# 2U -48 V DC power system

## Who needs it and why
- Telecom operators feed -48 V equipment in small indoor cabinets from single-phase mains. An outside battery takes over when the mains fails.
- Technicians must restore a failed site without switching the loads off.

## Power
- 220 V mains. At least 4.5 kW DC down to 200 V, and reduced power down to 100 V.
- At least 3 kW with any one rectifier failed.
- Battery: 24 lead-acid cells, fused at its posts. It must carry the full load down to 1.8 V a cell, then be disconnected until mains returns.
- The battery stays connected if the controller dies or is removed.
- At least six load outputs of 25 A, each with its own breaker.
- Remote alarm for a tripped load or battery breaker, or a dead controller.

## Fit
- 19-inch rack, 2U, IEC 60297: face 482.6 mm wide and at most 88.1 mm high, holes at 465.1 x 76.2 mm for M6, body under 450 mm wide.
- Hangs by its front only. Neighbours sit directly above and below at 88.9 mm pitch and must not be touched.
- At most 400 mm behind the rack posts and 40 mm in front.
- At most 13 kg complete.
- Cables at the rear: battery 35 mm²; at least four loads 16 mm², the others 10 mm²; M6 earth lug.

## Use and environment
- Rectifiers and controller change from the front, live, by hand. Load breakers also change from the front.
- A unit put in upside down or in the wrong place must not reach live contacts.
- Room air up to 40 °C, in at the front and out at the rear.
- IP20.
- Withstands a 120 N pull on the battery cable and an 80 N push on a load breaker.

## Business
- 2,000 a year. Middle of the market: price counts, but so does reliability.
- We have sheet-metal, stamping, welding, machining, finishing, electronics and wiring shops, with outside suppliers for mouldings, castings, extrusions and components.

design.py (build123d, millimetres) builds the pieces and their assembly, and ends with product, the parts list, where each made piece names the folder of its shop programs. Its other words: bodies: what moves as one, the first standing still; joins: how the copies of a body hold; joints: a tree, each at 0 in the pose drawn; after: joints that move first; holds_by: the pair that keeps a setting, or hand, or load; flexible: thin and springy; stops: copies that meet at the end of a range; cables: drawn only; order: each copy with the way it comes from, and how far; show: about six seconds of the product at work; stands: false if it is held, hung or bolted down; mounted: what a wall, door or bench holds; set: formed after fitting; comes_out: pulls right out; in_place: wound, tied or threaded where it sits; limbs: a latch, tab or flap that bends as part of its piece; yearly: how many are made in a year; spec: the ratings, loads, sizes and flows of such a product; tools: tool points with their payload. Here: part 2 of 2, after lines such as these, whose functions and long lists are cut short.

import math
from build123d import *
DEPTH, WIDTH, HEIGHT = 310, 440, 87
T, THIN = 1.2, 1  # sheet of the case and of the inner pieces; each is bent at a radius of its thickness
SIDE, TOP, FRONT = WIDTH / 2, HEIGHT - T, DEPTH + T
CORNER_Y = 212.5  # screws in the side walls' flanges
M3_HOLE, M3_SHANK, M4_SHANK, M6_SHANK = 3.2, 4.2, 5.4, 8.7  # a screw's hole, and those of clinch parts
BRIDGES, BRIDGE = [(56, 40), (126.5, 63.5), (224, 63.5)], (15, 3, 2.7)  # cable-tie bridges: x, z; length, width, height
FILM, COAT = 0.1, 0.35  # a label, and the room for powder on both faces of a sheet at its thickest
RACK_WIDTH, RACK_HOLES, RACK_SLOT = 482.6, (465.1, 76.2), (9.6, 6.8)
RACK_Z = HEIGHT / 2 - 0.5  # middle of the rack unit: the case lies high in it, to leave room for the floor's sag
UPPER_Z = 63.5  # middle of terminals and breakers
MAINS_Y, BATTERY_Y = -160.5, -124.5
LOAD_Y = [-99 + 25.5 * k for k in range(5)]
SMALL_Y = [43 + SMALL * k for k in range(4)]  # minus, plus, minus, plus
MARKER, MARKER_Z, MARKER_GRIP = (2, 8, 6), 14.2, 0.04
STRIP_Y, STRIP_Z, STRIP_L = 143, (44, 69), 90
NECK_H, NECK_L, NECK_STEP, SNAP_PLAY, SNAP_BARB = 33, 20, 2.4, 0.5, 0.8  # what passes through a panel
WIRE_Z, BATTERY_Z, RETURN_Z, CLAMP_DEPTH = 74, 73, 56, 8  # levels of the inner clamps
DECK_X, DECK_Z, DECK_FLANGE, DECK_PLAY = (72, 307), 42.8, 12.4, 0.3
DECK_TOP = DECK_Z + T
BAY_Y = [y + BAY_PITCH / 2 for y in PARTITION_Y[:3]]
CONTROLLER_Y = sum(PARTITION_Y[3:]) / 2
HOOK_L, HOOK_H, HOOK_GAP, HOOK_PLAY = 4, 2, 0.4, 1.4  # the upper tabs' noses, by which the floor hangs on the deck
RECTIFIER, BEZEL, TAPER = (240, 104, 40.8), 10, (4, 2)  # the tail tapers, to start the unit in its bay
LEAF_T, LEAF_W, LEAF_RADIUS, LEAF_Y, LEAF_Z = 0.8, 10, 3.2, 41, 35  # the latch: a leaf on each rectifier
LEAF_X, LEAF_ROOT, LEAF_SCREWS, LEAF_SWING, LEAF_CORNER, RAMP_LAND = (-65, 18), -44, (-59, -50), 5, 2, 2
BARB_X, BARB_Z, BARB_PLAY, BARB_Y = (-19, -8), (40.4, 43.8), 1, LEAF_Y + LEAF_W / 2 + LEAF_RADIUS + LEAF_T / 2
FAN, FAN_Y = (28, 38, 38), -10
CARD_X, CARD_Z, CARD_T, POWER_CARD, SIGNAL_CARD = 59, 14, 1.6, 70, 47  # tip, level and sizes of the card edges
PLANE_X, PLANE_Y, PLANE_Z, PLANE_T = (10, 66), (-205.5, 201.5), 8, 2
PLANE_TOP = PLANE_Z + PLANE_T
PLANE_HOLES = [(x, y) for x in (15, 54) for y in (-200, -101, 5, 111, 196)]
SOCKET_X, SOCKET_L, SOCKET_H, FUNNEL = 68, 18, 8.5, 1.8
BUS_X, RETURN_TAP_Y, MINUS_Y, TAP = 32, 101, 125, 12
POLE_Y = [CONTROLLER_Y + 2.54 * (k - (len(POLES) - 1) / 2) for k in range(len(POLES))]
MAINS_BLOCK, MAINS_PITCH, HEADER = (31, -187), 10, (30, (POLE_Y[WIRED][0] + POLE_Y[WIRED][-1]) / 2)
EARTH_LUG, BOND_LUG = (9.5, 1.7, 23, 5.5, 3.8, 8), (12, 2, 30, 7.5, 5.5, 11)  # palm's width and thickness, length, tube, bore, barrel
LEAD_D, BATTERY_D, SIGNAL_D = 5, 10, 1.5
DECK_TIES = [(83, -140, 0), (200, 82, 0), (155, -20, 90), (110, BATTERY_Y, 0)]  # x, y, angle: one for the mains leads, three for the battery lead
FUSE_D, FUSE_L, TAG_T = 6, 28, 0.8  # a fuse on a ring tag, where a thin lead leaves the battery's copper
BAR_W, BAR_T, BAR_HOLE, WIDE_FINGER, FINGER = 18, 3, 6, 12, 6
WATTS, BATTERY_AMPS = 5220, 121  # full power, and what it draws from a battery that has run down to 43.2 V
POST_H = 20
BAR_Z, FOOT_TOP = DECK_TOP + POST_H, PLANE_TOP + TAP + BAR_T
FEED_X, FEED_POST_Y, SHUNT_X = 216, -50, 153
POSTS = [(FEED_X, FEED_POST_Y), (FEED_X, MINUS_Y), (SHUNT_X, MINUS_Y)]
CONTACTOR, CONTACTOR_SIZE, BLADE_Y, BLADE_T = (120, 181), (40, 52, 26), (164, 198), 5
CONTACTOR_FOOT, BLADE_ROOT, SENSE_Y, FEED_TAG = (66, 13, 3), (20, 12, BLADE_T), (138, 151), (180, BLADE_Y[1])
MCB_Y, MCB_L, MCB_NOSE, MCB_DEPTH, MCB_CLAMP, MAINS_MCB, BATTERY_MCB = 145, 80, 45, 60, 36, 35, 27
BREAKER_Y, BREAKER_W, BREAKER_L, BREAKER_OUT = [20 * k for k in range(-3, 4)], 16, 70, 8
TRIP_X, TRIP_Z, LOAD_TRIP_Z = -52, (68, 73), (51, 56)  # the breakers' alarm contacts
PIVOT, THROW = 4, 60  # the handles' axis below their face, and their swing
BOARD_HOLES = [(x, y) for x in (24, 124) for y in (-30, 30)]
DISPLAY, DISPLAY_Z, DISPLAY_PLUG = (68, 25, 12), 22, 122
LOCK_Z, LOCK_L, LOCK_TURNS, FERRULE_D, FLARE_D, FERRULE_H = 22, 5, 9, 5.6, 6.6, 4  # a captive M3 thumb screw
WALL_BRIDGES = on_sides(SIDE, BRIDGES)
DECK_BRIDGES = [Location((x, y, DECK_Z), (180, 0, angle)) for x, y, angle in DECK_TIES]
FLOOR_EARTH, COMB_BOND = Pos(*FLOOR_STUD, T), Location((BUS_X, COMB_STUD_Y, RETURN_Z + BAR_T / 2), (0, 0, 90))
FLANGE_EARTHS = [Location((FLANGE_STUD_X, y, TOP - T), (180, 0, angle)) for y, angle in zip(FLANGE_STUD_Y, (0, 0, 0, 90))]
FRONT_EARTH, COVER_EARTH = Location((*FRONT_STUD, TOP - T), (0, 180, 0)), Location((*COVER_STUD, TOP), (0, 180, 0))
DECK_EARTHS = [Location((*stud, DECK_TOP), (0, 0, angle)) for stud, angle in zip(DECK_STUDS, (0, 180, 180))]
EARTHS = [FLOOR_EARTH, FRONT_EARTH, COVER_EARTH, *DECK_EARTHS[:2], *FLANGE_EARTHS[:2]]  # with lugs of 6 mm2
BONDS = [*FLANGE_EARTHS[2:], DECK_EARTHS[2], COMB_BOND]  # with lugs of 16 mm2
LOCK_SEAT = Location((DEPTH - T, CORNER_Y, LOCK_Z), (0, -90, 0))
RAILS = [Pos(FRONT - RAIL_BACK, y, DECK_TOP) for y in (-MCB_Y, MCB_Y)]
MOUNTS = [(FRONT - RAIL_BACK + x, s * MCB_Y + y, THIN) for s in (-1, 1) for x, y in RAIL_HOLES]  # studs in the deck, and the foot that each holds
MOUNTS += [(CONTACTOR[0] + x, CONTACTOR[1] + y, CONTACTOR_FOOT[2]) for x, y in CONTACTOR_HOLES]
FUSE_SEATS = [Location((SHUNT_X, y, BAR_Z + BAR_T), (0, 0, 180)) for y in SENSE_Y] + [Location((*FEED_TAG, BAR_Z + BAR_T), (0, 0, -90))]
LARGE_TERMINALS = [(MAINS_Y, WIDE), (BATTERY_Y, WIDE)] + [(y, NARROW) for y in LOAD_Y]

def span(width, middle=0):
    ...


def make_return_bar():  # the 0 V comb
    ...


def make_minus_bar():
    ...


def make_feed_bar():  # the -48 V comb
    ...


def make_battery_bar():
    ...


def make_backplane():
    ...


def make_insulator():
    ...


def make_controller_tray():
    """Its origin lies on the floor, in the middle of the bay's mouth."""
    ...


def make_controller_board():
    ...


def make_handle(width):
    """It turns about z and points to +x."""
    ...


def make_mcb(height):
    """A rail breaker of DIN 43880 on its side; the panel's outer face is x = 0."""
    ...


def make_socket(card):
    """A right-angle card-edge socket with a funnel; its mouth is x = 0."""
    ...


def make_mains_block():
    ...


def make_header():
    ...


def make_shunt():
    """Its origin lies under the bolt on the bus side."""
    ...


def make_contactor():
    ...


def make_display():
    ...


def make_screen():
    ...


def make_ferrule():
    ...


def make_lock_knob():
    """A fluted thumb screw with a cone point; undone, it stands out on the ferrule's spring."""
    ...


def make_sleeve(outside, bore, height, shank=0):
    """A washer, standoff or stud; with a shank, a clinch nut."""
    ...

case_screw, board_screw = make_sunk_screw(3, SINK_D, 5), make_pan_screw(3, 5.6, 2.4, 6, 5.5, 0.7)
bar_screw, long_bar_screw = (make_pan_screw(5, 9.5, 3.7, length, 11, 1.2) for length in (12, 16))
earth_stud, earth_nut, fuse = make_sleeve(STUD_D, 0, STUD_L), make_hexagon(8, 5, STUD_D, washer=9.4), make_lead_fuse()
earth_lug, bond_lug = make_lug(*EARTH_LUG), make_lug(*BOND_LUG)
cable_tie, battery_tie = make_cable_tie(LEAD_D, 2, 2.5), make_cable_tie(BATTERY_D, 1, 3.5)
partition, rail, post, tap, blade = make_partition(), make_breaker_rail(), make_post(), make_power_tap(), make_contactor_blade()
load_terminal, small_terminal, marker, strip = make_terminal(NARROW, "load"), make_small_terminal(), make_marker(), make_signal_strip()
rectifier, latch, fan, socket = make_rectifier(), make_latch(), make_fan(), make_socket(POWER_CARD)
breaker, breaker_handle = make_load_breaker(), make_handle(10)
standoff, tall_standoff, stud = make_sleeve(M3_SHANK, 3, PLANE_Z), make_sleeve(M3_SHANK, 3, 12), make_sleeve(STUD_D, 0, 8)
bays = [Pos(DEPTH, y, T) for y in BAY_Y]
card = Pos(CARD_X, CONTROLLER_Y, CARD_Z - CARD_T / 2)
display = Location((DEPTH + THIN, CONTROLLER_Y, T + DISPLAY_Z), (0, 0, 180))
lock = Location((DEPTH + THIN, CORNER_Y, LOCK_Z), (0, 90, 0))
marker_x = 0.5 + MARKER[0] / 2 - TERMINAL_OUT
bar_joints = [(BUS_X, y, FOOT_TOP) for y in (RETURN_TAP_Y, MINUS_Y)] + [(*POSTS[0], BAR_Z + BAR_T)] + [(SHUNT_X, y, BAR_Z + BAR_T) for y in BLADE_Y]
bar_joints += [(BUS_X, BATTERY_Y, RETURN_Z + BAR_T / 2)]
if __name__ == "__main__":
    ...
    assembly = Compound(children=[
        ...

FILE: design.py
        *[Pos(marker_x, y, UPPER_Z + MARKER_Z) * marker for y, _ in LARGE_TERMINALS],  # Blue marker
        *[Pos(marker_x, y, UPPER_Z - MARKER_Z) * marker for y, _ in LARGE_TERMINALS],  # Black marker
        *[Pos(0, y, UPPER_Z) * small_terminal for y in SMALL_Y],  # Small terminal
        *[Pos(0, STRIP_Y, z) * strip for z in STRIP_Z],  # Signal terminal strip
        *[Pos(x, y) * standoff for x, y in PLANE_HOLES],  # Standoff
        Pos(0, 0, T) * make_insulator(),  # Insulator-1

        Pos(0, 0, PLANE_Z) * make_backplane(),  # Backplane-1
        *[Pos(x, y, PLANE_TOP) * board_screw for x, y in PLANE_HOLES],  # Backplane screw
        *[Pos(SOCKET_X, y, PLANE_TOP) * socket for y in BAY_Y],  # Bay socket
        Pos(SOCKET_X, CONTROLLER_Y, PLANE_TOP) * make_socket(SIGNAL_CARD),  # Controller socket-1
        *[Pos(BUS_X, y, PLANE_TOP) * tap for y in (RETURN_TAP_Y, MINUS_Y)],  # Power terminal
        Pos(*MAINS_BLOCK, PLANE_TOP) * make_mains_block(),  # Mains terminal block-1
        Pos(*HEADER, PLANE_TOP) * make_header(),  # Signal connector-1
        *[seat * Pos(0, 0, -BAR_T if seat is COMB_BOND else -T) * earth_stud for seat in EARTHS + BONDS],  # Earth stud
        *[seat * earth_lug for seat in EARTHS],  # Earth lug
        *[seat * bond_lug for seat in BONDS],  # Bond lug
        *[seat * Pos(0, 0, lug[1]) * earth_nut for places, lug in ((EARTHS, EARTH_LUG), (BONDS, BOND_LUG)) for seat in places],  # Earth nut
        *[seat * cable_tie for seat in WALL_BRIDGES[1:3] + DECK_BRIDGES[:1]],  # Cable tie
        *[seat * battery_tie for seat in DECK_BRIDGES[1:]],  # Battery tie
        Location() * make_return_bar(),  # Return busbar-1
        Location() * make_minus_bar(),  # Minus busbar-1
        Pos(0, 0, BAR_Z) * make_feed_bar(),  # Feed busbar-1
        Pos(0, 0, BAR_Z) * make_battery_bar(),  # Battery busbar-1
        *[Pos(*p, DECK_Z) * stud for p in POSTS],  # Post stud
        *[Pos(*p, DECK_TOP) * post for p in POSTS],  # Insulating post
        *[Pos(*p) * bar_screw for p in bar_joints],  # Busbar screw
        *[Pos(*p, BAR_Z + 2 * BAR_T) * long_bar_screw for p in POSTS[1:]],  # Long busbar screw
        Pos(SHUNT_X, MINUS_Y, BAR_Z) * make_shunt(),  # Shunt-1
        *[seat * fuse for seat in FUSE_SEATS],  # Lead fuse
        *[seat * Pos(0, 0, TAG_T) * board_screw for seat in FUSE_SEATS],  # Fuse screw
        Pos(*CONTACTOR, DECK_TOP) * make_contactor(),  # Contactor-1
        *[Pos(SHUNT_X, y, BAR_Z) * blade for y in BLADE_Y],  # Contactor terminal
        *[place * rail for place in RAILS],  # Breaker rail
        *[Pos(x, y, DECK_Z) * earth_stud for x, y, _ in MOUNTS],  # Deck stud
        *[Pos(x, y, DECK_TOP + foot) * earth_nut for x, y, foot in MOUNTS],  # Deck nut
        Pos(FRONT, -MCB_Y, UPPER_Z) * make_mcb(MAINS_MCB),  # Mains breaker-1
        Location((FRONT + 2 - PIVOT, -MCB_Y, UPPER_Z), (0, 0, -THROW / 2)) * make_handle(MAINS_MCB - 4),  # Mains toggle-1
        Pos(FRONT, MCB_Y, UPPER_Z) * make_mcb(BATTERY_MCB),  # Battery breaker-1
        Location((FRONT + 2 - PIVOT, MCB_Y, UPPER_Z), (0, 0, -THROW / 2)) * make_handle(BATTERY_MCB - 4),  # Battery toggle-1
        *[Location((FRONT, y, UPPER_Z), (0, 0, 180)) * breaker for y in BREAKER_Y],  # Load breaker
        *[Location((FRONT + BREAKER_OUT - PIVOT, y, UPPER_Z), (-90, 0, -THROW / 2)) * breaker_handle for y in BREAKER_Y],  # Load toggle
        *[bay * rectifier for bay in bays],  # Rectifier
        *[bay * latch for bay in bays],  # Latch
        *[bay * Pos(x, LEAF_Y, LEAF_Z + LEAF_T) * board_screw for bay in bays for x in LEAF_SCREWS],  # Latch screw
        *[bay * Location((-1, FAN_Y, RECTIFIER[2] / 2), (0, -90, 0)) * fan for bay in bays],  # Fan
        Pos(DEPTH, CONTROLLER_Y, T) * make_controller_tray(),  # Controller tray-1
        *[Pos(CARD_X + x, CONTROLLER_Y + y, T) * tall_standoff for x, y in BOARD_HOLES],  # Tall standoff
        card * make_controller_board(),  # Controller board-1
        *[card * Pos(x, y, CARD_T) * board_screw for x, y in BOARD_HOLES],  # Board screw
        display * make_display(),  # Display-1
        display * make_screen(),  # Screen-1
        lock * make_ferrule(),  # Ferrule-1
        lock * make_lock_knob(),  # Lock knob-1
        LOCK_SEAT * make_sleeve(6.3, 3, 1.5, M3_SHANK),  # Lock nut-1
    ])


def copies(name, count):
    return [f"{name}-{k + 1}" for k in range(count)]


def made(name, material, finish):
    return {name: {"folder": name.lower().replace(" ", "_"), "material": material, "finish": finish}}


def bought(what, material, finish, grams, *threads):
    """Each thread: male or not, diameter, pitch, from, to."""
    return {"bought": what, "material": material, "finish": finish, "grams": grams, "threads": [dict(zip(("male", "d", "pitch", "from", "to"), t)) for t in threads]}


def wire(d, colour, *points, body="frame"):
    """A lead through the points; it leaves and enters along its first and last leg."""
    near = zip(points[:1] + points, points[1:] + points[-1:])
    ways = [list((Vector(b) - Vector(a)).normalized()) for a, b in near]
    return {"d": d, "finish": f"{colour} plastic", "through": [[body, list(p), way] for p, way in zip(points, ways)]}


def crimped(seat, lug):
    """The first two points of a lead: in the lug's barrel, and just past its mouth."""
    return [tuple((seat * Pos(lug[2] - lug[0] / 2 + x, 0, lug[3] / 2)).position) for x in (-4, 4)]


def strap(d, lug, start, end, *points):
    """An earth lead from lug to lug."""
    return wire(d, "yellow", *crimped(start, lug), *points, *crimped(end, lug)[::-1])


def along(seat, height, *places):
    """Points of a lead that lies along a seat's x axis."""
    return [tuple((seat * Pos(x, 0, height)).position) for x in places]

def plugged(y):
    """The last points of a lead that ends in the signal connector."""
    return (HEADER[0], y, HEADER_TOP + 8), (HEADER[0], y, HEADER_TOP)


PAINT, GREY = "#4b4a5c paint", "#c3c4ca plastic"
SUNK_M3 = bought("countersunk cross-recess screw M3 x 5, small head 5", "steel", "zinc steel", 0.3, (True, 3, 0.5, [0, 0, -1], [0, 0, -5]))
PAN_M3 = bought("pan-head screw M3 x 6 with captive spring washer", "steel", "zinc steel", 0.8, (True, 3, 0.5, [0, 0, 0], [0, 0, -5.3]))
RECTIFIER_UNIT = "plug-in rectifier module 85-290 V AC to 53.5 V DC 1740 W, fused, with fan 38 x 28 12 V 7 W 20 CFM 450 Pa"
MAINS_UNIT, LOAD_UNIT = "circuit breaker 2-pole C40 400 V AC, 35 mm rail", "snap-in hydraulic-magnetic circuit breaker 1-pole 32 A 80 V DC, plug-on feed, alarm contact"
BATTERY_UNIT = "hydraulic-magnetic circuit breaker 1-pole 150 A 80 V DC, 35 mm rail, alarm contact"
BATTERY_INLET = "snap-in feed-through terminal, 2 poles, 35 mm2, 150 A, screw clamp and M5 tongue inside"
CONTACTOR_UNIT = "magnetically latching DC contactor 150 A 80 V, close and open coils 48 V 10 W for 0.1 s"
DISPLAY_UNIT, LOCK_UNIT = "snap-in LCD panel with four keys, 5 V 0.2 W", "flare-in captive thumb screw M3, spring-ejected"
CLAMP_X, POLE_Z = FRONT - MCB_CLAMP, span(MAINS_MCB / 2, UPPER_Z)
BLOCK_X, BLOCK_Z, BLOCK_MOUTH = [MAINS_BLOCK[0] + k * MAINS_PITCH for k in (-1, 0, 1)], PLANE_TOP + 6, MAINS_BLOCK[1] + 7
HEADER_TOP, TIED = PLANE_TOP + 10, T + BRIDGE[2] + LEAD_D / 2  # how far a tied lead lies from its bridge's seat
WALL_Y, TIED_Z, TIED_Y, LAID_Z = TIED - SIDE, span(LEAD_D, BRIDGES[1][1]), span(LEAD_D, DECK_TIES[0][1]), DECK_Z + TIED
BATTERY_TIED = [along(seat, LEAD_D / 2 - TIED - BATTERY_D / 2, 9, 3, -3, -9) for seat in DECK_BRIDGES[1:]]
BREAKER_BACK, BREAKER_END = FRONT - BREAKER_L, MCB_Y - MCB_L / 2
LARGE = ["Mains terminal-1", "Battery terminal-1", *copies("Load terminal", 5)]
REAR_UNITS = LARGE + copies("Small terminal", 4) + copies("Signal terminal strip", 2)
BOARD_PARTS = [*copies("Bay socket", 3), "Controller socket-1", *copies("Power terminal", 2), "Mains terminal block-1", "Signal connector-1"]
STUDS, LUGS, EARTH_NUTS = copies("Earth stud", 11), copies("Earth lug", 7) + copies("Bond lug", 4), copies("Earth nut", 11)
STUD_SHEETS = ["Base-1", "Front panel-1", "Cover-1", *["Deck-1"] * 2, *["Rear panel-1"] * 4, "Deck-1", "Return busbar-1"]
TIES = copies("Cable tie", 3) + copies("Battery tie", 3)
LABEL_COPIES = ["Warning label-1", "Rating label-1", "Serial label-1"]
CONTROLLER = ["Controller tray-1", *copies("Tall standoff", 4), "Controller board-1", *copies("Board screw", 4), "Display-1", "Screen-1", "Ferrule-1"]
UP, DOWN, AHEAD, BEHIND, LEFT, RIGHT = [0, 0, 1], [0, 0, -1], [1, 0, 0], [-1, 0, 0], [0, -1, 0], [0, 1, 0]

TOGGLES = [("Mains toggle-1", "Mains breaker-1", [FRONT + 2 - PIVOT, -MCB_Y, UPPER_Z], UP), ("Battery toggle-1", "Battery breaker-1", [FRONT + 2 - PIVOT, MCB_Y, UPPER_Z], UP)]
TOGGLES += [(f"Load toggle-{k}", f"Load breaker-{k}", [FRONT + BREAKER_OUT - PIVOT, y, UPPER_Z], RIGHT) for k, y in enumerate(BREAKER_Y, 1)]
LOCK_AT = [DEPTH + THIN, CORNER_Y, LOCK_Z]


def put(names, way=None, travel=20):
    return {"put": names, "from": way, "travel": travel} if way else {"put": names}


product = {
    "name": "2U -48 V DC power system, 90 A",
    "yearly": 2000,
    "pieces": {
        **made("Base", "steel DC01", PAINT), **made("Cover", "steel DC01", PAINT), **made("Ear", "steel DC01", PAINT),
        **made("Rear panel", "steel DC01", PAINT), **made("Front panel", "steel DC01", PAINT), **made("Controller tray", "steel DC01", "black paint"),
        **made("Deck", "galvanised steel DX51D", "zinc steel"), **made("Partition", "steel DC01", PAINT),
        **made("Breaker rail", "galvanised steel DX51D", "zinc steel"), **made("Latch", "stainless spring steel 301", "stainless steel"),
        **made("Return busbar", "copper", "tin"), **made("Minus busbar", "copper", "tin"),
        **made("Feed busbar", "copper", "tin"), **made("Battery busbar", "copper", "tin"),
        **made("Backplane", "FR4", "black"), **made("Controller board", "FR4", "green"), **made("Insulator", "PC V0", "black plastic"),
        **dict.fromkeys(["Rear screw", "Cover screw", "Front screw", "Side screw"], SUNK_M3),
        "Ear screw": bought("countersunk cross-recess screw M4 x 6, small head 7", "steel", "zinc steel", 0.7, (True, 4, 0.7, [0, 0, -1.5], [0, 0, -6])),
        **dict.fromkeys(["Backplane screw", "Board screw", "Latch screw", "Fuse screw"], PAN_M3),
        **{name: bought(f"pan-head screw M5 x {length} with captive conical washer", "steel", "zinc steel", 4.5, (True, 5, 0.8, [0, 0, 0], [0, 0, 1.2 - length]))
           for name, length in (("Busbar screw", 12), ("Long busbar screw", 16))},
        **{name: {"bought": size} for name, size in {
            "Lock nut": "CLINCH M3", "Ear nut": "CLINCH M4", "Earth clinch nut": "CLINCH M6", "Earth bolt": "ISO4017 M6x12",
            "Earth stud": "STUD M5x12", "Deck stud": "STUD M5x12", "Post stud": "STUD M5x8", "Standoff": "STANDOFF M3x8", "Tall standoff": "STANDOFF M3x12"}.items()},
        **dict.fromkeys(["Earth nut", "Deck nut"], bought("nut M5 with captive toothed lock washer", "steel", "zinc steel", 1.6, (False, 5, 0.8, [0, 0, 1], [0, 0, 5]))),
        **dict.fromkeys(["Cable tie", "Battery tie"], {**bought("cable tie 2.5 x 100, nylon, 80 N", "pa66", "black plastic", 0.3), "flexible": True}),
        "Earth washer": bought("plain washer 6.4 x 14 x 1.6", "steel", "zinc steel", 1.5),
        "Spring washer": bought("spring lock washer M6, DIN 127 B, 6.1 x 11.8 x 1.6", "steel", "zinc steel", 0.9),
        "Earth lug": bought("bare ring terminal 6 mm2, M5", "copper, tinned", "tin", 2.2),
        "Bond lug": bought("bare ring terminal 16 mm2, M5", "copper, tinned", "tin", 5.5),
        "Warning label": bought("self-adhesive warning label", "PET", "#e9c200 plastic", 1),
        "Rating label": bought("self-adhesive rating label", "PET", "#d4d4dc plastic", 1.5),
        "Serial label": bought("self-adhesive serial label", "PET", "#d4d4dc plastic", 0.4),
        "Mains terminal": bought("snap-in feed-through terminal, 2 poles, 600 V 41 A", "PA6 V0", GREY, 50),
        "Battery terminal": bought(BATTERY_INLET, "PA6 V0", GREY, 60),
        "Battery tongue": bought(BATTERY_INLET, "copper, tinned", "tin", 12, (False, 5, 0.8, [0, 0, 0], [0, 0, -BLADE_T])),
        "Load terminal": bought("snap-in feed-through terminal, 2 poles, 16 mm2, 63 A", "PA6 V0", GREY, 42),
        "Small terminal": bought("snap-in feed-through terminal, 1 pole, 10 mm2, 57 A", "PA6 V0", "#cbc6c2 plastic", 22),
        "Signal terminal strip": bought("snap-in signal terminal strip, 12 poles, 60 V 2 A", "PA6 V0", "#e2dbd4 plastic", 8),
        "Blue marker": bought("terminal marker tag 8 x 6, blue", "PA6 V0", "#2b86d3 plastic", 0.1),
        "Black marker": bought("terminal marker tag 8 x 6, black", "PA6 V0", "black plastic", 0.1),
        "Bay socket": bought("card-edge connector 70, right angle, keyed, 300 V 40 A, earth first, sense last", "PBT-GF30 V0", "black plastic", 22),
        "Controller socket": bought("card-edge connector 47, right angle, 18 poles, 3 A", "PBT-GF30 V0", "black plastic", 11),
        "Power terminal": bought("board power terminal M5, 120 A", "brass, tinned", "tin", 12, (False, 5, 0.8, [0, 0, TAP], [0, 0, 1])),
        "Mains terminal block": bought("terminal block, 3 poles, pcb 10 mm, 6 mm2, 600 V 41 A", "PA6 V0", "black plastic", 16),
        "Signal connector": bought("board connector with plug, 14 poles, 3 A", "PA6 V0", "white plastic", 5),
        "Insulating post": bought("busbar insulator 16 x 20, two M5 inserts", "bakelite", "red plastic", 12, (False, 5, 0.8, [0, 0, POST_H], [0, 0, 10]), (False, 5, 0.8, [0, 0, 0], [0, 0, 7.5])),
        "Shunt": bought("current shunt 200 A 25 mV, two M3 sense terminals", "copper and manganin", "copper", 24, *[(False, 3, 0.5, [0, y - MINUS_Y, BAR_T], [0, y - MINUS_Y, 0]) for y in SENSE_Y]),
        "Lead fuse": bought("sleeved in-line fuse 1 A 125 V DC, high breaking capacity, on a ring tag M3", "ceramic and tinned brass", "black plastic", 2),
        "Contactor": bought(CONTACTOR_UNIT, "PBT-GF30 V0", "black plastic", 130),
        "Contactor terminal": bought(CONTACTOR_UNIT, "copper", "copper", 16, (False, 5, 0.8, [0, 0, 0], [0, 0, -BLADE_T])),
        "Mains breaker": bought(MAINS_UNIT, "PA6 V0", "white plastic", 200), "Mains toggle": bought(MAINS_UNIT, "PA6 V0", "#1d4fb5 plastic", 4),
        "Battery breaker": bought(BATTERY_UNIT, "PA6 V0", "white plastic", 150), "Battery toggle": bought(BATTERY_UNIT, "PA6 V0", "#1d4fb5 plastic", 3),
        "Load breaker": bought(LOAD_UNIT, "PA6 V0", "black plastic", 55), "Load toggle": bought(LOAD_UNIT, "PA6 V0", "black plastic", 1),
        "Rectifier": bought(RECTIFIER_UNIT, "steel", "black paint", 1050, *[(False, 3, 0.5, [x, LEAF_Y, LEAF_Z], [x, LEAF_Y, LEAF_Z - 7]) for x in LEAF_SCREWS]),
        "Fan": bought(RECTIFIER_UNIT, "PBT-GF30 V0", "black plastic", 42),
        "Display": bought(DISPLAY_UNIT, "PC-ABS V0", "black plastic", 25), "Screen": bought(DISPLAY_UNIT, "glass", "blue, lit", 3),
        "Ferrule": {**bought(LOCK_UNIT, "steel", "nickel", 1.6), "set": True},
        "Lock knob": bought(LOCK_UNIT, "steel", "nickel", 6, (True, 3, 0.5, [0, 0, 0], [0, 0, -LOCK_L])),
    },
    "bodies": {
        "frame": ["Base-1"], "controller": CONTROLLER, "lock": ["Lock knob-1"],
        **{f"rectifier {k}": [f"Rectifier-{k}", f"Fan-{k}", f"Latch-{k}", *copies("Latch screw", 2 * k)[-2:]] for k in (1, 2, 3)},
        **{toggle.lower(): [toggle] for toggle, *_ in TOGGLES},
    },
    "joins": [
        *[[c, "Base-1", "weld"] for c in copies("Partition", 5)],  # held upright in a jig; TIG plugs on the lower tabs, dressed flush before the powder goes on
        *[[c, "Base-1", "press"] for c in copies("Ear nut", 8) + copies("Standoff", 10) + ["Lock nut-1"]],
        *[[c, sheet, "press"] for c, sheet in zip(STUDS, STUD_SHEETS)], ["Earth clinch nut-1", "Rear panel-1", "press"],
        *[[c, "Deck-1", "press"] for c in copies("Post stud", 3) + copies("Deck stud", 6)],
        *[[c, "Controller tray-1", "press"] for c in copies("Tall standoff", 4)],
        ["Ferrule-1", "Controller tray-1", "stake"], ["Display-1", "Controller tray-1", "snap"], ["Screen-1", "Display-1", "glue"], ["Insulator-1", "Base-1", "glue"],
        *[[c, on, "tie"] for c, on in zip(TIES, ["Base-1"] * 2 + ["Deck-1"] * 4)],
        *[[c, "Cover-1", "glue"] for c in LABEL_COPIES],
        *[[c, "Rear panel-1", "snap"] for c in REAR_UNITS],
        *[[f"{colour} marker-{k}", c, "press"] for colour in ("Blue", "Black") for k, c in enumerate(LARGE, 1)],  # the tags clip in behind small barbs
        *[[c, "Front panel-1", "snap"] for c in copies("Load breaker", 7)],
        *[[c, "Backplane-1", "solder"] for c in BOARD_PARTS],
    ],
    "joints": [
        *[{"name": f"rectifier {k}", "type": "slide", "on": "frame", "moves": f"rectifier {k}", "at": [DEPTH, y, CARD_Z], "axis": AHEAD,
           "range": [0, DEPTH - CARD_X], "comes_out": True, "after": {f"latch {k}": LEAF_SWING}} for k, y in enumerate(BAY_Y, 1)],
        {"name": "controller", "type": "slide", "on": "frame", "moves": "controller", "at": [DEPTH, CONTROLLER_Y, CARD_Z], "axis": AHEAD,
         "range": [0, DEPTH - CARD_X], "comes_out": True, "after": {"lock": 360 * LOCK_TURNS}},
        {"name": "lock", "type": "screw", "on": "controller", "moves": "lock", "at": LOCK_AT, "axis": AHEAD, "pitch": 0.5, "range": [0, 360 * LOCK_TURNS], "comes_out": True,
         "holds_by": ["Lock knob-1", "Lock nut-1"]},
        *[{"name": toggle.lower(), "type": "hinge", "on": "frame", "moves": toggle.lower(), "at": at, "axis": axis, "range": [0, THROW], "holds_by": [toggle, case]}
          for toggle, case, at, axis in TOGGLES],
    ],
    "limbs": [{"name": f"latch {k}", "of": f"Latch-{k}", "box": [[LEAF_ROOT, LEAF_Y - LEAF_W, LEAF_Z - 1], [LEAF_X[1] + 1, BARB_Y + 1, BARB_Z[1] + 1]],
               "at": [DEPTH + LEAF_ROOT, y + LEAF_Y, T + LEAF_Z], "axis": RIGHT, "range": [0, LEAF_SWING]} for k, y in enumerate(BAY_Y, 1)],  # the leaf bends along its length
    "stops": [
        *[{"joint": f"rectifier {k}", "at": 0, "between": [f"Rectifier-{k}", "Base-1"]} for k in (1, 2, 3)],
        {"joint": "controller", "at": 0, "between": ["Controller tray-1", "Base-1"]},
    ],
    "cables": [
        # Mains, 6 mm2, insulated for 105 C: from the terminal along the side wall to the breaker, and back over the deck to the backplane
        *[wire(LEAD_D, colour, (NECK_L - 4, MAINS_Y, z), (36, MAINS_Y, z), (72, -180, z), (98, WALL_Y + 6, (z + 2 * tied) / 3), *[(x, WALL_Y, tied) for x in (116, 122, 228, 240)],
               (265, -207, pole), (CLAMP_X, -189, pole), (CLAMP_X, 4 - MCB_Y - MCB_L / 2, pole))
          for colour, z, tied, pole in (("red", WIRE_Z, TIED_Z[1], POLE_Z[1]), ("blue", RETURN_Z, TIED_Z[0], POLE_Z[0]))],
        *[wire(LEAD_D, colour, (CLAMP_X, -BREAKER_END - 4, pole), (CLAMP_X, 2 - BREAKER_END, pole), (265, y + 49, pole), (245, y + 46, pole), (215, y + 14, (pole + LAID_Z) / 2),
               *[(at, y, LAID_Z) for at in (180, 95, 76, 68)], (x + 20, y, 43), (x + 3, y - 6, 28), (x, -163, BLOCK_Z + 1), (x, -174, BLOCK_Z), (x, BLOCK_MOUTH - 4, BLOCK_Z))
          for colour, pole, x, y in (("red", POLE_Z[1], BLOCK_X[0], TIED_Y[1]), ("blue", POLE_Z[0], BLOCK_X[1], TIED_Y[0]))],
        # Earth, 6 mm2: from the rear panel to base and backplane, and from the deck to front panel and cover, with slack to lift them off
        strap(4.8, EARTH_LUG, FLANGE_EARTHS[0], FLOOR_EARTH, (50, -187, 76), (58, -200, 50), (62, -210, 30), (70, -212, 14)),
        wire(4.8, "yellow", *crimped(FLANGE_EARTHS[1], EARTH_LUG), (51, -148, 71), (55, -152, 48), (47, -157, 27), (BLOCK_X[2], -172, BLOCK_Z), (BLOCK_X[2], BLOCK_MOUTH - 4, BLOCK_Z)),
        strap(4.8, EARTH_LUG, FRONT_EARTH, DECK_EARTHS[0], (250, -90, 82), (228, -120, 79), (220, -160, 60)),
        strap(4.8, EARTH_LUG, COVER_EARTH, DECK_EARTHS[1], (170, 97, 82), (125, 99, 80), (110, 100, 66), (122, 99, 51)),
        # Bonds for a battery fault, 16 mm2: from the rear panel to the deck and to the 0 V pole
        strap(7, BOND_LUG, FLANGE_EARTHS[2], DECK_EARTHS[2], (54, 23, 74), (72, 26, 56)),
        strap(7, BOND_LUG, COMB_BOND, FLANGE_EARTHS[3], (30, 114, 63.5), (15, 144, 78.5)),
        # Battery, 35 mm2 extra flexible, tied down clear of edges and of the mains; the battery has its own fuse at its posts
        wire(BATTERY_D, "blue", (CLAMP_X, BREAKER_END + 4, UPPER_Z), (CLAMP_X, BREAKER_END - 2, UPPER_Z), (269, 88, 61), (256, 77, 56), (240, 74, 54), *BATTERY_TIED[0],
             (166, 73, 52), (153, 52, 52), *BATTERY_TIED[1][::-1], (158, -93, 52), (145, -115, 52), *BATTERY_TIED[2],
             (76, BATTERY_Y, 58), (48, BATTERY_Y, BATTERY_Z - 1), (NECK_L + 8, BATTERY_Y, BATTERY_Z), (NECK_L - 4, BATTERY_Y, BATTERY_Z)),
        # Loads, 6 mm2, with a bight that lets a breaker be drawn out of the front
        *[wire(4.8, "blue", *[(x, y, WIRE_Z) for x, y in ((BREAKER_BACK + 4, a), (205, a), (165, a + 46), (128, (a + b) / 2), (92, b - 42), (52, b), (NECK_L - 4, b))])
          for a, b in zip(BREAKER_Y, LOAD_Y + SMALL_Y[::2])],
        # Shunt sense and the controller's battery feed, each behind its fuse; the contactor's coils
        *[wire(SIGNAL_D, "white", *along(seat, FUSE_D / 2, FUSE_L - 4, FUSE_L + 4), *way, (60, y, 62), *plugged(y))
          for seat, y, way in zip(FUSE_SEATS, POLE_Y[3:6], ([], [], [(170, 150, 76), (120, 145, 77)]))],
        *[wire(SIGNAL_D, colour, (CONTACTOR[0] - CONTACTOR_SIZE[0] / 2, y + 6, 52), (72, y + 4, 52), (45, y, 45), *plugged(y)) for colour, y in zip(("red", "black", "black"), POLE_Y[6:9])],
        # Alarm loop through the battery and load breakers; its bights follow a breaker out of the front, and the first stays ahead of the feed comb's post
        wire(SIGNAL_D, "grey", (FRONT + TRIP_X, BREAKER_END + 4, TRIP_Z[1]), (FRONT + TRIP_X, BREAKER_END - 2, TRIP_Z[1]), (245, 100, 73), (228, 104, 62), (200, 108, 60), (130, 110, 60),
             (88, 128, 58), (66, POLE_Y[9], 58), (42, POLE_Y[9], 50), *plugged(POLE_Y[9])),
        wire(SIGNAL_D, "grey", (FRONT + TRIP_X, BREAKER_END + 4, TRIP_Z[0]), (FRONT + TRIP_X, BREAKER_END - 2, TRIP_Z[0]), (240, 96, 63), (215, 90, 62), (205, 74, 61), (215, BREAKER_Y[-1], LOAD_TRIP_Z[1]),
             (BREAKER_BACK + 4, BREAKER_Y[-1], LOAD_TRIP_Z[1])),
        *[wire(SIGNAL_D, "grey", (BREAKER_BACK + 4, a, LOAD_TRIP_Z[0]), (207, a, LOAD_TRIP_Z[0]), (198, (a + b) / 2, 53), (207, b, LOAD_TRIP_Z[1]), (BREAKER_BACK + 4, b, LOAD_TRIP_Z[1]))
          for a, b in zip(BREAKER_Y[2:], BREAKER_Y[1:])],
        wire(SIGNAL_D, "grey", (BREAKER_BACK + 4, BREAKER_Y[1], LOAD_TRIP_Z[0]), (BREAKER_BACK, BREAKER_Y[1], LOAD_TRIP_Z[0]), (233, -44, 53),
             *[(x, y, LOAD_TRIP_Z[1]) for x, y in ((221, -68), (212, -86), (219, -93), (227, -84), (233, -64), (BREAKER_BACK, BREAKER_Y[0]), (BREAKER_BACK + 4, BREAKER_Y[0]))]),
        wire(SIGNAL_D, "grey", (BREAKER_BACK + 4, BREAKER_Y[0], LOAD_TRIP_Z[0]), (205, BREAKER_Y[0] - 2, LOAD_TRIP_Z[0]), (180, -86, 61), (158, -78, 62), (135, 20, 63), (95, 90, 62), (80, 130, 55),
             (64, POLE_Y[10], 55), (42, POLE_Y[10], 50), *plugged(POLE_Y[10])),
        *[wire(SIGNAL_D, "grey", (10, y, z), (16, y, z), (HEADER[0] - 4, y, z - 8), *plugged(y)) for z, poles in zip(STRIP_Z, (POLE_Y[11:13], POLE_Y[13:17])) for y in poles],
        wire(3, "grey", (DEPTH + THIN - DISPLAY[2], CONTROLLER_Y, DISPLAY_Z), (260, CONTROLLER_Y, 28), (190, CONTROLLER_Y, 32), (CARD_X + DISPLAY_PLUG, CONTROLLER_Y, 26), (CARD_X + DISPLAY_PLUG, CONTROLLER_Y, CARD_Z + CARD_T / 2), body="controller"),
    ],
    "order": [
        put(["Base-1"]),
        put(copies("Ear nut", 8)[:4], RIGHT), put(copies("Ear nut", 8)[4:], LEFT),
        put(copies("Standoff", 10) + STUDS[:1], DOWN), put(["Lock nut-1"], BEHIND),
        put(copies("Partition", 5), UP, 100), put(["Insulator-1"], UP, 100),
        {"group": "distribution", "steps": [
            put(["Deck-1"]), put(copies("Post stud", 3) + copies("Deck stud", 6) + STUDS[3:5] + STUDS[9:10], DOWN), put(copies("Insulating post", 3), UP),
            put(copies("Breaker rail", 2), UP), put(["Contactor-1", *copies("Contactor terminal", 2)], UP), put(copies("Deck nut", 6), UP),
            put(["Mains breaker-1", "Mains toggle-1"], UP, 50), put(["Battery breaker-1", "Battery toggle-1"], UP, 50),  # a spring clip grips each rail
            put(["Feed busbar-1", "Shunt-1"], UP), put(["Battery busbar-1"], RIGHT, 40), put(copies("Busbar screw", 5)[2:], UP),
            put(copies("Lead fuse", 3), UP), put(copies("Fuse screw", 3), UP)]},
        {"put": ["@distribution"], "path": [[-HOOK_L, 0, 0], [0, 0, 4], [-330, 0, 0]]},
        put(copies("Side screw", 4)[:2], LEFT), put(copies("Side screw", 4)[2:], RIGHT),
        {"group": "backplane", "steps": [put(["Backplane-1"]), put(BOARD_PARTS, UP)]},
        put(["@backplane"], UP, 100), put(copies("Backplane screw", 10), UP),
        put(["Minus busbar-1"], UP, 80), put(["Busbar screw-2", *copies("Long busbar screw", 2)], UP),
        {"group": "front", "steps": [put(["Front panel-1"]), put(STUDS[1:2], UP), put(LUGS[1:2], DOWN), put(EARTH_NUTS[1:2], DOWN)]},
        put(["@front"], AHEAD, 40), put(copies("Front screw", 6), AHEAD),
        *[put([f"Load breaker-{k}", f"Load toggle-{k}"], AHEAD, 80) for k in range(1, 8)],

        {"group": "rear", "steps": [
            put(["Rear panel-1"]), put(["Earth clinch nut-1"], AHEAD), put(STUDS[5:9], UP), put(LUGS[5:9], DOWN, 12), put(EARTH_NUTS[5:9], DOWN, 12),
            put(["Battery terminal-1", "Battery tongue-1"], BEHIND, 50), put(LARGE[:1] + LARGE[2:] + copies("Signal terminal strip", 2), BEHIND, 30),
            *[put([c], BEHIND, 60) for c in copies("Small terminal", 4)],
            {"group": "comb", "steps": [put(["Return busbar-1"]), put(STUDS[10:], DOWN)]}, put(["@comb"], AHEAD, 30), put(["Busbar screw-6"], UP, 40),
            put(copies("Blue marker", 7) + copies("Black marker", 7), BEHIND),
            put(["Earth washer-1"], BEHIND), put(["Spring washer-1"], BEHIND), put(["Earth bolt-1"], BEHIND)]},
        put(["@rear"], BEHIND, 60), put(copies("Rear screw", 5), BEHIND), put(["Busbar screw-1"], UP),
        *[put(pieces[:1] + pieces[3:5] + pieces[9:], UP, 90) for pieces in (LUGS, EARTH_NUTS)],  # the free ends of the earth leads
        {"put": TIES, "in_place": "tied"},
        {"group": "lid", "steps": [put(["Cover-1"]), put(STUDS[2:3], UP), put(LUGS[2:3], DOWN), put(EARTH_NUTS[2:3], DOWN)]},
        put(["@lid"], UP), put(copies("Cover screw", 8) + LABEL_COPIES, UP),
        put(["Ear-1"], LEFT), put(copies("Ear screw", 8)[:4], LEFT), put(["Ear-2"], RIGHT), put(copies("Ear screw", 8)[4:], RIGHT),

        {"group": "controller", "steps": [
            put(["Controller tray-1"]), put(copies("Tall standoff", 4), DOWN), put(["Ferrule-1", "Lock knob-1"], AHEAD),
            put(["Display-1", "Screen-1"], AHEAD), put(["Controller board-1"], UP, 50), put(copies("Board screw", 4), UP)]},
        put(["@controller"], AHEAD, 260),
        *[{"group": f"rectifier {k}", "steps": [put([f"Rectifier-{k}", f"Fan-{k}"]), put([f"Latch-{k}"], UP), put(copies("Latch screw", 2 * k)[-2:], UP)]} for k in (1, 2, 3)],
        *[put([f"@rectifier {k}"], AHEAD, 260) for k in (1, 2, 3)],
    ],
    "show": [
        {"move": {"latch 1": LEAF_SWING}, "seconds": 0.4}, {"move": {"rectifier 1": 200}, "seconds": 1.4},
        {"move": {"rectifier 1": 0}, "seconds": 1.4}, {"move": {"latch 1": 0}, "seconds": 0.3},
        {"move": {toggle.lower(): THROW for toggle, *_ in TOGGLES}, "seconds": 0.7}, {"move": {toggle.lower(): 0 for toggle, *_ in TOGGLES}, "seconds": 0.7},
        {"light": True, "seconds": 1},
    ],
    "stands": False, "mounted": ["Ear-1", "Ear-2"],
    "spec": {
        "size": [None, RACK_WIDTH, HEIGHT + FILM + HEIGHT / 2 - RACK_Z], "grams": 11000, "volts": 220, "watts": WATTS, "ip": 20,
        "mates": [["Ear-1", "rack 19 2U"]],
        "swap": {"pull": AHEAD, "grip": "Rectifier-1", "release": "latch 1", "tools": False},
        "air": {"in": AHEAD, "watts": 275, "rise": 20},
        "amps": dict.fromkeys(["Return busbar-1", "Minus busbar-1", "Feed busbar-1", "Battery busbar-1"], BATTERY_AMPS),
        "live": {"Backplane-1": 220, "Minus busbar-1": 58, "Feed busbar-1": 58, "Battery busbar-1": 58},  # of the backplane, only the pads behind the rectifier bays carry mains
        "loads": [{"on": "Battery terminal-1", "newtons": 135, "way": BEHIND}, {"on": "Load breaker-4", "newtons": 100, "way": BEHIND}],
    },
}
